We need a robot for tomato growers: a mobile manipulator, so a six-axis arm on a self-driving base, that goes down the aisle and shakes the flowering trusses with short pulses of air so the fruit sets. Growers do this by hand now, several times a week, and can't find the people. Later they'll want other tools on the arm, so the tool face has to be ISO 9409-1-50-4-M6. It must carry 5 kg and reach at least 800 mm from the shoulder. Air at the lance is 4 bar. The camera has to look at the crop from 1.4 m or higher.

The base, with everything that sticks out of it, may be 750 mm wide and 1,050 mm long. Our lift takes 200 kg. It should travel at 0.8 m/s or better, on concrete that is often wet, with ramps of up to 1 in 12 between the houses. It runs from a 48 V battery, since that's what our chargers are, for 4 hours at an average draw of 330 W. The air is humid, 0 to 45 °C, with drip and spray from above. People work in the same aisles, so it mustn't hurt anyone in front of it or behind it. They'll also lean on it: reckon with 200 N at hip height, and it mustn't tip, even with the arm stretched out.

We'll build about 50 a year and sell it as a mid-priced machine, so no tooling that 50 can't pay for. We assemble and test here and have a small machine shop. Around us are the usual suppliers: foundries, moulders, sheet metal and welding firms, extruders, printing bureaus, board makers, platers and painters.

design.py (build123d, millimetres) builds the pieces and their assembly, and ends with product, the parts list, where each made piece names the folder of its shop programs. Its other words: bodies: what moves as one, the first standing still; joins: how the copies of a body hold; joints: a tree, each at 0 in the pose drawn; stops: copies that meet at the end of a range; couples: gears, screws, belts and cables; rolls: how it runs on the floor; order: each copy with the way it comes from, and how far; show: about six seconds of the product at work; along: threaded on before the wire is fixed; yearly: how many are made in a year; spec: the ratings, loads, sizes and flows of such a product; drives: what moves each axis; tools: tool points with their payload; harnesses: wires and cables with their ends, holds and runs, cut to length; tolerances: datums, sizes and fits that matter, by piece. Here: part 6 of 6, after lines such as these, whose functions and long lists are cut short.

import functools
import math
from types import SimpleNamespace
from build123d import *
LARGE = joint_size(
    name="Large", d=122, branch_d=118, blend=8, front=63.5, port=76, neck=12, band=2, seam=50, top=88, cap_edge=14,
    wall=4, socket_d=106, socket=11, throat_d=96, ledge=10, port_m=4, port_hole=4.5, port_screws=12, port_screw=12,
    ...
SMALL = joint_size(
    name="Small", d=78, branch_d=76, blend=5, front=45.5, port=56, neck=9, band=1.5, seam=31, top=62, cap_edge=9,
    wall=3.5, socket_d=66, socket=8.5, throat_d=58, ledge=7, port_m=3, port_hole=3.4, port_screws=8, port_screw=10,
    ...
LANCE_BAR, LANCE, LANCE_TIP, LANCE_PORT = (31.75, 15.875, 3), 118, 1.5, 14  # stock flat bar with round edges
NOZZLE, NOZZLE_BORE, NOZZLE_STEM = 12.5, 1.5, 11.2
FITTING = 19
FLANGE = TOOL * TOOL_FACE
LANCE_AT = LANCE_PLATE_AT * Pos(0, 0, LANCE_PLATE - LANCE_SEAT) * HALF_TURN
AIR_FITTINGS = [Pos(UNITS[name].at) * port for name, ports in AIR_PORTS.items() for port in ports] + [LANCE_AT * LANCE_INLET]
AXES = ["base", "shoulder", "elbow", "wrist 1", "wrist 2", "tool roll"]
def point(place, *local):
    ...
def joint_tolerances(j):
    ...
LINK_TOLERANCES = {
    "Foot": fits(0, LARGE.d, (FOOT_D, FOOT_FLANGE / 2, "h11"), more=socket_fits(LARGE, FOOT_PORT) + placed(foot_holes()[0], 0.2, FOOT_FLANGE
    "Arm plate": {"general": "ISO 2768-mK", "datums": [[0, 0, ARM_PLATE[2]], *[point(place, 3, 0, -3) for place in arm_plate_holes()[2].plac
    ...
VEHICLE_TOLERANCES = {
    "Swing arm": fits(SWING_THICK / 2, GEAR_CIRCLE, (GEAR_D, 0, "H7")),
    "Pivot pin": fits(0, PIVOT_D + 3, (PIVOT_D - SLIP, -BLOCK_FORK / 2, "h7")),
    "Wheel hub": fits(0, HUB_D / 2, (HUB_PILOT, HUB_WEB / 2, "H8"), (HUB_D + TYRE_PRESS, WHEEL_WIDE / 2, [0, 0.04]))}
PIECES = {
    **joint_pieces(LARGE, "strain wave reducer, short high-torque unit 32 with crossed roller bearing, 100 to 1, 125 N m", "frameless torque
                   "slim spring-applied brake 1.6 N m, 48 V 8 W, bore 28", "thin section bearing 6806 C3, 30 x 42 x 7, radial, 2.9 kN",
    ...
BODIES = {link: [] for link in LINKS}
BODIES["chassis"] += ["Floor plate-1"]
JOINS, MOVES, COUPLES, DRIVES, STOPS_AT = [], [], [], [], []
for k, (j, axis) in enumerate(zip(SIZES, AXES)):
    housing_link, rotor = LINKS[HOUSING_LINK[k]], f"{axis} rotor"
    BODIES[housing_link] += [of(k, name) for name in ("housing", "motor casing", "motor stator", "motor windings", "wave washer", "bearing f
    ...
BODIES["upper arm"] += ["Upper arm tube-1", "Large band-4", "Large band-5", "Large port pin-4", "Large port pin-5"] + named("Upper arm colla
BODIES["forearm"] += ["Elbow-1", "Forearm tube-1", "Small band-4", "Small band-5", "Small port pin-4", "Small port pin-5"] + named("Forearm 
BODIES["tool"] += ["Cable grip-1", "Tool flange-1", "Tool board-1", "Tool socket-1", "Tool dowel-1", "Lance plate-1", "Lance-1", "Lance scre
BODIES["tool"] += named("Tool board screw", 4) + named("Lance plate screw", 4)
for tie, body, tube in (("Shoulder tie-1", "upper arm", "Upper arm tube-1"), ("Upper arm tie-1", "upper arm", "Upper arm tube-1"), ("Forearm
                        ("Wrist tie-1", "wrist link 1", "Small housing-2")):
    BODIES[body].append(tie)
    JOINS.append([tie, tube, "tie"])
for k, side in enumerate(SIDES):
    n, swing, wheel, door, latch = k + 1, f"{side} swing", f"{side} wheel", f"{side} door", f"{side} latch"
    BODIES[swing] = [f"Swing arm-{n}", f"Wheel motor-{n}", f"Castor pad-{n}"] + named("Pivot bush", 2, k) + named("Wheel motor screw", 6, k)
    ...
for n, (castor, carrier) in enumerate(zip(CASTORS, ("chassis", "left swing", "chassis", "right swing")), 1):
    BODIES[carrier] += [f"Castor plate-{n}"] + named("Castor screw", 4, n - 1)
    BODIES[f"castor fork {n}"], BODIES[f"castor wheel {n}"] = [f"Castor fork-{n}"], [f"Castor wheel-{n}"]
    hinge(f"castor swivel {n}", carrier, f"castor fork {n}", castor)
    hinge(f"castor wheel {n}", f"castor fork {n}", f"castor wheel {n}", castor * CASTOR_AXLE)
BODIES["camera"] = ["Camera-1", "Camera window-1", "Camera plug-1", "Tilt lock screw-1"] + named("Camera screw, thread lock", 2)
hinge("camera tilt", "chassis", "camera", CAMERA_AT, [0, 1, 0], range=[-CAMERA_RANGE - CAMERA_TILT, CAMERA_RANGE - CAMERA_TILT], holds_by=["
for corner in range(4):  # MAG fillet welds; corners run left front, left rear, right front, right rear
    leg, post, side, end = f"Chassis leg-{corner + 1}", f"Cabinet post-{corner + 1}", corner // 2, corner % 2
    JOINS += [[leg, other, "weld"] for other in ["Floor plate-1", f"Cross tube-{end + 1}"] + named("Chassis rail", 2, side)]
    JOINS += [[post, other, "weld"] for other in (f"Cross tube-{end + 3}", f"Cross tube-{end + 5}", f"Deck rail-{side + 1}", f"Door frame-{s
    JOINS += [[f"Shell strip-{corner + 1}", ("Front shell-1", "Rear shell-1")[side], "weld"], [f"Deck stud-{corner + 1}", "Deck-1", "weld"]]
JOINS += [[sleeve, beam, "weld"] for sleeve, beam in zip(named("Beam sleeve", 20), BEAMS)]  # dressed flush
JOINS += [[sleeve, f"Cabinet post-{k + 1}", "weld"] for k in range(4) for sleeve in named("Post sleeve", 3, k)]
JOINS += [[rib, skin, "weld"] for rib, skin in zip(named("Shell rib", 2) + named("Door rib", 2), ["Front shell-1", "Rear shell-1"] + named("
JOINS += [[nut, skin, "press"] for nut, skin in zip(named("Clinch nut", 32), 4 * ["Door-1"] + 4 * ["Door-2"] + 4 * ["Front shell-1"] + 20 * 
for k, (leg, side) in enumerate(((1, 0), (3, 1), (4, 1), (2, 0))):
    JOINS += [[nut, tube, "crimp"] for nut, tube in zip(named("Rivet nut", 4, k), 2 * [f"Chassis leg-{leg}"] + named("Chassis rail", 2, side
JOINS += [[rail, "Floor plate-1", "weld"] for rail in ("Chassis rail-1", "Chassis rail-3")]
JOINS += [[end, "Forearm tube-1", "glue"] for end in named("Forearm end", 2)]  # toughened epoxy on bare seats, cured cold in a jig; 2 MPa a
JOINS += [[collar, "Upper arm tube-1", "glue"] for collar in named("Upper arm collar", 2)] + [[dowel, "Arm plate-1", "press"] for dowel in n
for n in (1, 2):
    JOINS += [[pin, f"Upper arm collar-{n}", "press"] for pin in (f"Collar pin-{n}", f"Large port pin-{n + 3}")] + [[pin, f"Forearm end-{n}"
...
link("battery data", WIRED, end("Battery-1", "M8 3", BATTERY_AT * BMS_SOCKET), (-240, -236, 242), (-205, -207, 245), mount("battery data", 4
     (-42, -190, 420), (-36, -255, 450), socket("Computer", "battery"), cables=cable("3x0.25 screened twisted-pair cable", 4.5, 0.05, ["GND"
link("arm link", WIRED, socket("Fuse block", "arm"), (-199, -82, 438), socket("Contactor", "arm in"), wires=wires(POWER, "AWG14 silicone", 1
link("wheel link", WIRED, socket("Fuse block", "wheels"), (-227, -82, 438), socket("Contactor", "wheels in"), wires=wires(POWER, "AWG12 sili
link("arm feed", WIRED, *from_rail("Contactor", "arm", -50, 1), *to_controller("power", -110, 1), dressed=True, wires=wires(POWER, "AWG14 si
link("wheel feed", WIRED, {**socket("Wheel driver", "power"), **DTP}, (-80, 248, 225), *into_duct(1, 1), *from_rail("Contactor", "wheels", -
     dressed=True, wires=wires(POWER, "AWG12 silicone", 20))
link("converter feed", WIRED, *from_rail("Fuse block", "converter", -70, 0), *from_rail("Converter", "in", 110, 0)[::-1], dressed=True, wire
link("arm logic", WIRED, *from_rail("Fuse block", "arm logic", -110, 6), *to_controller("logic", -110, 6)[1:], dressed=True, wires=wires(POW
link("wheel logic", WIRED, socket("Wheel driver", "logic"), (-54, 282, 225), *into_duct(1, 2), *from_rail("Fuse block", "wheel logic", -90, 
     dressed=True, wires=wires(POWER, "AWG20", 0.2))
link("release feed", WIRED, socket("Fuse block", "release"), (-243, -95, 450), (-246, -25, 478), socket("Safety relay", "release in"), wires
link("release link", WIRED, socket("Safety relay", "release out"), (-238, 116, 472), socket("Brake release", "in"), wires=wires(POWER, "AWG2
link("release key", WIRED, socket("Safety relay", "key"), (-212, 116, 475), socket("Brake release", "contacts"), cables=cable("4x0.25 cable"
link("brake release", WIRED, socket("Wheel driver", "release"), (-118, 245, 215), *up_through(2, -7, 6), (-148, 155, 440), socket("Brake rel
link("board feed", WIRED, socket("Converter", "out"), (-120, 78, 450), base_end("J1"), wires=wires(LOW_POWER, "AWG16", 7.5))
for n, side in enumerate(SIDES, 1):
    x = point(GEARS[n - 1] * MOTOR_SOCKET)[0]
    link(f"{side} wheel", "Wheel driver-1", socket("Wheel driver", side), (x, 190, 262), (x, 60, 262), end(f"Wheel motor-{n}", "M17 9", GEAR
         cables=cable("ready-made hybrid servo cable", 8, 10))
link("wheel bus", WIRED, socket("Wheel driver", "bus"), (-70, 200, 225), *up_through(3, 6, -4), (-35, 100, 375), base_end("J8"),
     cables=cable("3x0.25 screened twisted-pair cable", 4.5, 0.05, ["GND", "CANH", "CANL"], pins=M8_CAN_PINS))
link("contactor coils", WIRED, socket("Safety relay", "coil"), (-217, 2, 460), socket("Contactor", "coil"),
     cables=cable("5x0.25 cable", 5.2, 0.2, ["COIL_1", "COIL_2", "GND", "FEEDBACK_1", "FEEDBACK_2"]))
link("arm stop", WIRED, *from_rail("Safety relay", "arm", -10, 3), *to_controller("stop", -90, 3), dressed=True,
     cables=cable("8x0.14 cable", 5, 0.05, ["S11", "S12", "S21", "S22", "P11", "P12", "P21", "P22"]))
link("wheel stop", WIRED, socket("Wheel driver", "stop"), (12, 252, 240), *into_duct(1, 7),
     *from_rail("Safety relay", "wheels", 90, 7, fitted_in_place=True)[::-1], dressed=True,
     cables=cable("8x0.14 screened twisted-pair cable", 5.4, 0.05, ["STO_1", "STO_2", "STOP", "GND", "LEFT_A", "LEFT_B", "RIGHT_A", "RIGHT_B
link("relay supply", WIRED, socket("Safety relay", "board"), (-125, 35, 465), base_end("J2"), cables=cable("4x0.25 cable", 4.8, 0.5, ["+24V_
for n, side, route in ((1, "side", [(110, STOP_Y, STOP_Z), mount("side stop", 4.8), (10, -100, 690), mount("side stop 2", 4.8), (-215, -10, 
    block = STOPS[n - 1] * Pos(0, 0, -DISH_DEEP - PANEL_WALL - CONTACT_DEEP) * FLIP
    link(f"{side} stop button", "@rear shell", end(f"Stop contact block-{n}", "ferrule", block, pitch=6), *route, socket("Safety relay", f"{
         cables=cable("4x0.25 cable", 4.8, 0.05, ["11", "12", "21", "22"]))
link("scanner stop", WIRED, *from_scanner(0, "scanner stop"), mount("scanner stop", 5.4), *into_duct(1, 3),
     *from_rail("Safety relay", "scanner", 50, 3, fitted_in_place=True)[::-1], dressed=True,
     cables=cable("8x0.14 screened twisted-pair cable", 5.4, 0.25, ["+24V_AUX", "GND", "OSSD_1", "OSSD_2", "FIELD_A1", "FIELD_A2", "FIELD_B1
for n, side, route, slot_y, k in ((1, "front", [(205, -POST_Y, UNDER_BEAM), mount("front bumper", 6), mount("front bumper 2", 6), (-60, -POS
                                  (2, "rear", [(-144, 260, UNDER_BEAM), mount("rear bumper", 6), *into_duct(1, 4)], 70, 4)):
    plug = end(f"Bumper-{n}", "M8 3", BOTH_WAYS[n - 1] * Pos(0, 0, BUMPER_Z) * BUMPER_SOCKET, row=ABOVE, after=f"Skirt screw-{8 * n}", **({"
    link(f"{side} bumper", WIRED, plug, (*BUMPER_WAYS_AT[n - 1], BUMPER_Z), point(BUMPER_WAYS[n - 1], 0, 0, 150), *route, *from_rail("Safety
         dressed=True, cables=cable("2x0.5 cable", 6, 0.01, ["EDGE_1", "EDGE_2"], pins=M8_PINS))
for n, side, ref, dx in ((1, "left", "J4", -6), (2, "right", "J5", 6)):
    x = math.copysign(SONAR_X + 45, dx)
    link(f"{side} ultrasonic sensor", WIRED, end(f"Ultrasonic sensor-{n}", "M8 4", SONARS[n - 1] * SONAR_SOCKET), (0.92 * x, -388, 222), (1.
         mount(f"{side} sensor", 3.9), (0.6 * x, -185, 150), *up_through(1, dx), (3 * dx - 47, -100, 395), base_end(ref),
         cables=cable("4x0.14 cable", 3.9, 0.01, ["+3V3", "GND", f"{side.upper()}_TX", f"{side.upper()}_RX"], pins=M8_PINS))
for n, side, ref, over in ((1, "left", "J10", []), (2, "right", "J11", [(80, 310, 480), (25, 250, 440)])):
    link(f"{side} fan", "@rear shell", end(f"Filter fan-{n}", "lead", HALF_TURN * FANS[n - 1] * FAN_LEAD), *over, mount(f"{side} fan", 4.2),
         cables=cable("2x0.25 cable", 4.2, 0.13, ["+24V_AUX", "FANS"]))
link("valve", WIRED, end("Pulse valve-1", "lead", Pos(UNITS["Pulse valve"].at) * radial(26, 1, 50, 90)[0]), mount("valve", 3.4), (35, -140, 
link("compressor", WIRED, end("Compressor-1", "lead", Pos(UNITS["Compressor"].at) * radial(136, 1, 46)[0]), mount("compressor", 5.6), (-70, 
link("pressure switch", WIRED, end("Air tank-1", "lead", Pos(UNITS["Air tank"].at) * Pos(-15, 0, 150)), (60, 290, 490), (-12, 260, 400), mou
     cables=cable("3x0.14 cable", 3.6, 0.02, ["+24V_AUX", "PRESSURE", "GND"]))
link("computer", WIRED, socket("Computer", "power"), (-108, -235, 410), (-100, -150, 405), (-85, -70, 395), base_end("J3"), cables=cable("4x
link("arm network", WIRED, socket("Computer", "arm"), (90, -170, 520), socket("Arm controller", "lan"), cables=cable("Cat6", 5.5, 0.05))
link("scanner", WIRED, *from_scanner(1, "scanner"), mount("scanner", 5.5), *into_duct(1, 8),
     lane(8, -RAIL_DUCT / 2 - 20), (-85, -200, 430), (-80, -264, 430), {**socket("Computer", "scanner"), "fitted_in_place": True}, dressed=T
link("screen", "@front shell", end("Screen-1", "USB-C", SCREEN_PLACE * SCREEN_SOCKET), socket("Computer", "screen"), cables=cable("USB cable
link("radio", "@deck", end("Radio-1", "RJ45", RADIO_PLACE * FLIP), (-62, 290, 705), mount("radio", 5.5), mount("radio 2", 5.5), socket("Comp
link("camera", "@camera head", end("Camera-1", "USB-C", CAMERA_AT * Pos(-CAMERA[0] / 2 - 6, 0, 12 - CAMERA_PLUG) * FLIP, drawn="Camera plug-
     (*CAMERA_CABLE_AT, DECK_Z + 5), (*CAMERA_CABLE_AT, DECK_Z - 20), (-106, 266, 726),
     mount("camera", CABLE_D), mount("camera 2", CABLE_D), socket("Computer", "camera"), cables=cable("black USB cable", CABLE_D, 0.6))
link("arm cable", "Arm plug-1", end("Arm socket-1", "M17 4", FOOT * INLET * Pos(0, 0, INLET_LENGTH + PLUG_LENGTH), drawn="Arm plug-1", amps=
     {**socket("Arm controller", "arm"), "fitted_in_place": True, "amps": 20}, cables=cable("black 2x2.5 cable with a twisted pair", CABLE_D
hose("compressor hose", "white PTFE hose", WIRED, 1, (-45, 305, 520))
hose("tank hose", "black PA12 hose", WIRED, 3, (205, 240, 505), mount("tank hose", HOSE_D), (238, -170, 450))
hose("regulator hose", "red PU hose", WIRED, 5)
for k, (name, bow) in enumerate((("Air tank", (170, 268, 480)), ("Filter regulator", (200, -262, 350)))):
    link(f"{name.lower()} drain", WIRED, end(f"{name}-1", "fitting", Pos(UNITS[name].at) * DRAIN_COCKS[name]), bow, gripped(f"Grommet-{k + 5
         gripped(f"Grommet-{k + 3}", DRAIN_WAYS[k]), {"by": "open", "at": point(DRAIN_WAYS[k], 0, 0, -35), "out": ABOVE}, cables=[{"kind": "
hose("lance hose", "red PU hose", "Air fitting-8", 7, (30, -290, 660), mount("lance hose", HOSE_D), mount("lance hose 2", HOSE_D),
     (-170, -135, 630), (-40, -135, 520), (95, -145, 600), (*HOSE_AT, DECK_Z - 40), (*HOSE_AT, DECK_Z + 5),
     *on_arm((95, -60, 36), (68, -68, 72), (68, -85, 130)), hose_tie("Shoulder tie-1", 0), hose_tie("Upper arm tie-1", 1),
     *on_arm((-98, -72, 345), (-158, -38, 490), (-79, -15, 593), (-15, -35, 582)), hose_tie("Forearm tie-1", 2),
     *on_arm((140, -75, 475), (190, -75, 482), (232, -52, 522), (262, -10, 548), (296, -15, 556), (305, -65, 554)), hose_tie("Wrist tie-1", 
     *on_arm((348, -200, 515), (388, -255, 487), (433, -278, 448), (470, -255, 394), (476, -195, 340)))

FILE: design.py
product = {
    "name": "Greenhouse tomato mobile manipulator robot: six-axis arm with an air lance on a wheeled base",
    "yearly": 50,
    "pieces": PIECES,
    "bodies": BODIES,
    "joins": JOINS,
    "joints": MOVES,
    "stops": STOPS_AT,
    "couples": COUPLES,
    "drives": DRIVES,
    "tools": [{"on": "Tool flange-1", "at": point(FLANGE), "payload_kg": 5}],
    "rolls": {"along": BEHIND, "wheels": [["right wheel", "Tyre-1"], ["left wheel", "Tyre-2"]] + [[f"castor wheel {n}", f"Castor wheel-{n}"] for n in (1, 2, 3, 4)]},
    "tolerances": {**joint_tolerances(LARGE), **joint_tolerances(SMALL), **LINK_TOLERANCES, **VEHICLE_TOLERANCES},
    "harnesses": HARNESSES,
    "order": ORDER,
    "show": [{"move": {"roll": 400}, "seconds": 1.4},
             {"move": {"base": -25, "shoulder": -40, "elbow": 15, "wrist 1": -75, "wrist 2": 20, "tool roll": 30}, "seconds": 1.3},
             {"move": {"base": 10, "shoulder": -48, "elbow": 35, "wrist 1": -80, "wrist 2": -20, "tool roll": -90}, "seconds": 1},
             {"move": {"base": 35, "shoulder": -28, "elbow": 55, "wrist 1": -40, "wrist 2": -30, "tool roll": 90}, "seconds": 1.3},
             {"move": {axis: 0 for axis in AXES}, "seconds": 1.3}],
    "spec": {"grams": 150000, "volts": 48, "watts": 330, "run_hours": 4, "use": "greenhouse, humid", "celsius": [0, 45], "mates": [["Tool flange-1", "PCD 50"]],
             "loads": [{"in": "Lance-1", "bar": 4}],
             "flows": [{"of": "air", "bar": 4, "in": point(AIR_FITTINGS[7], 0, 0, FITTING - 2), "out": point(LANCE_AT, 0, 0, LANCE + NOZZLE - 1), "bore": NOZZLE_BORE}]},
}
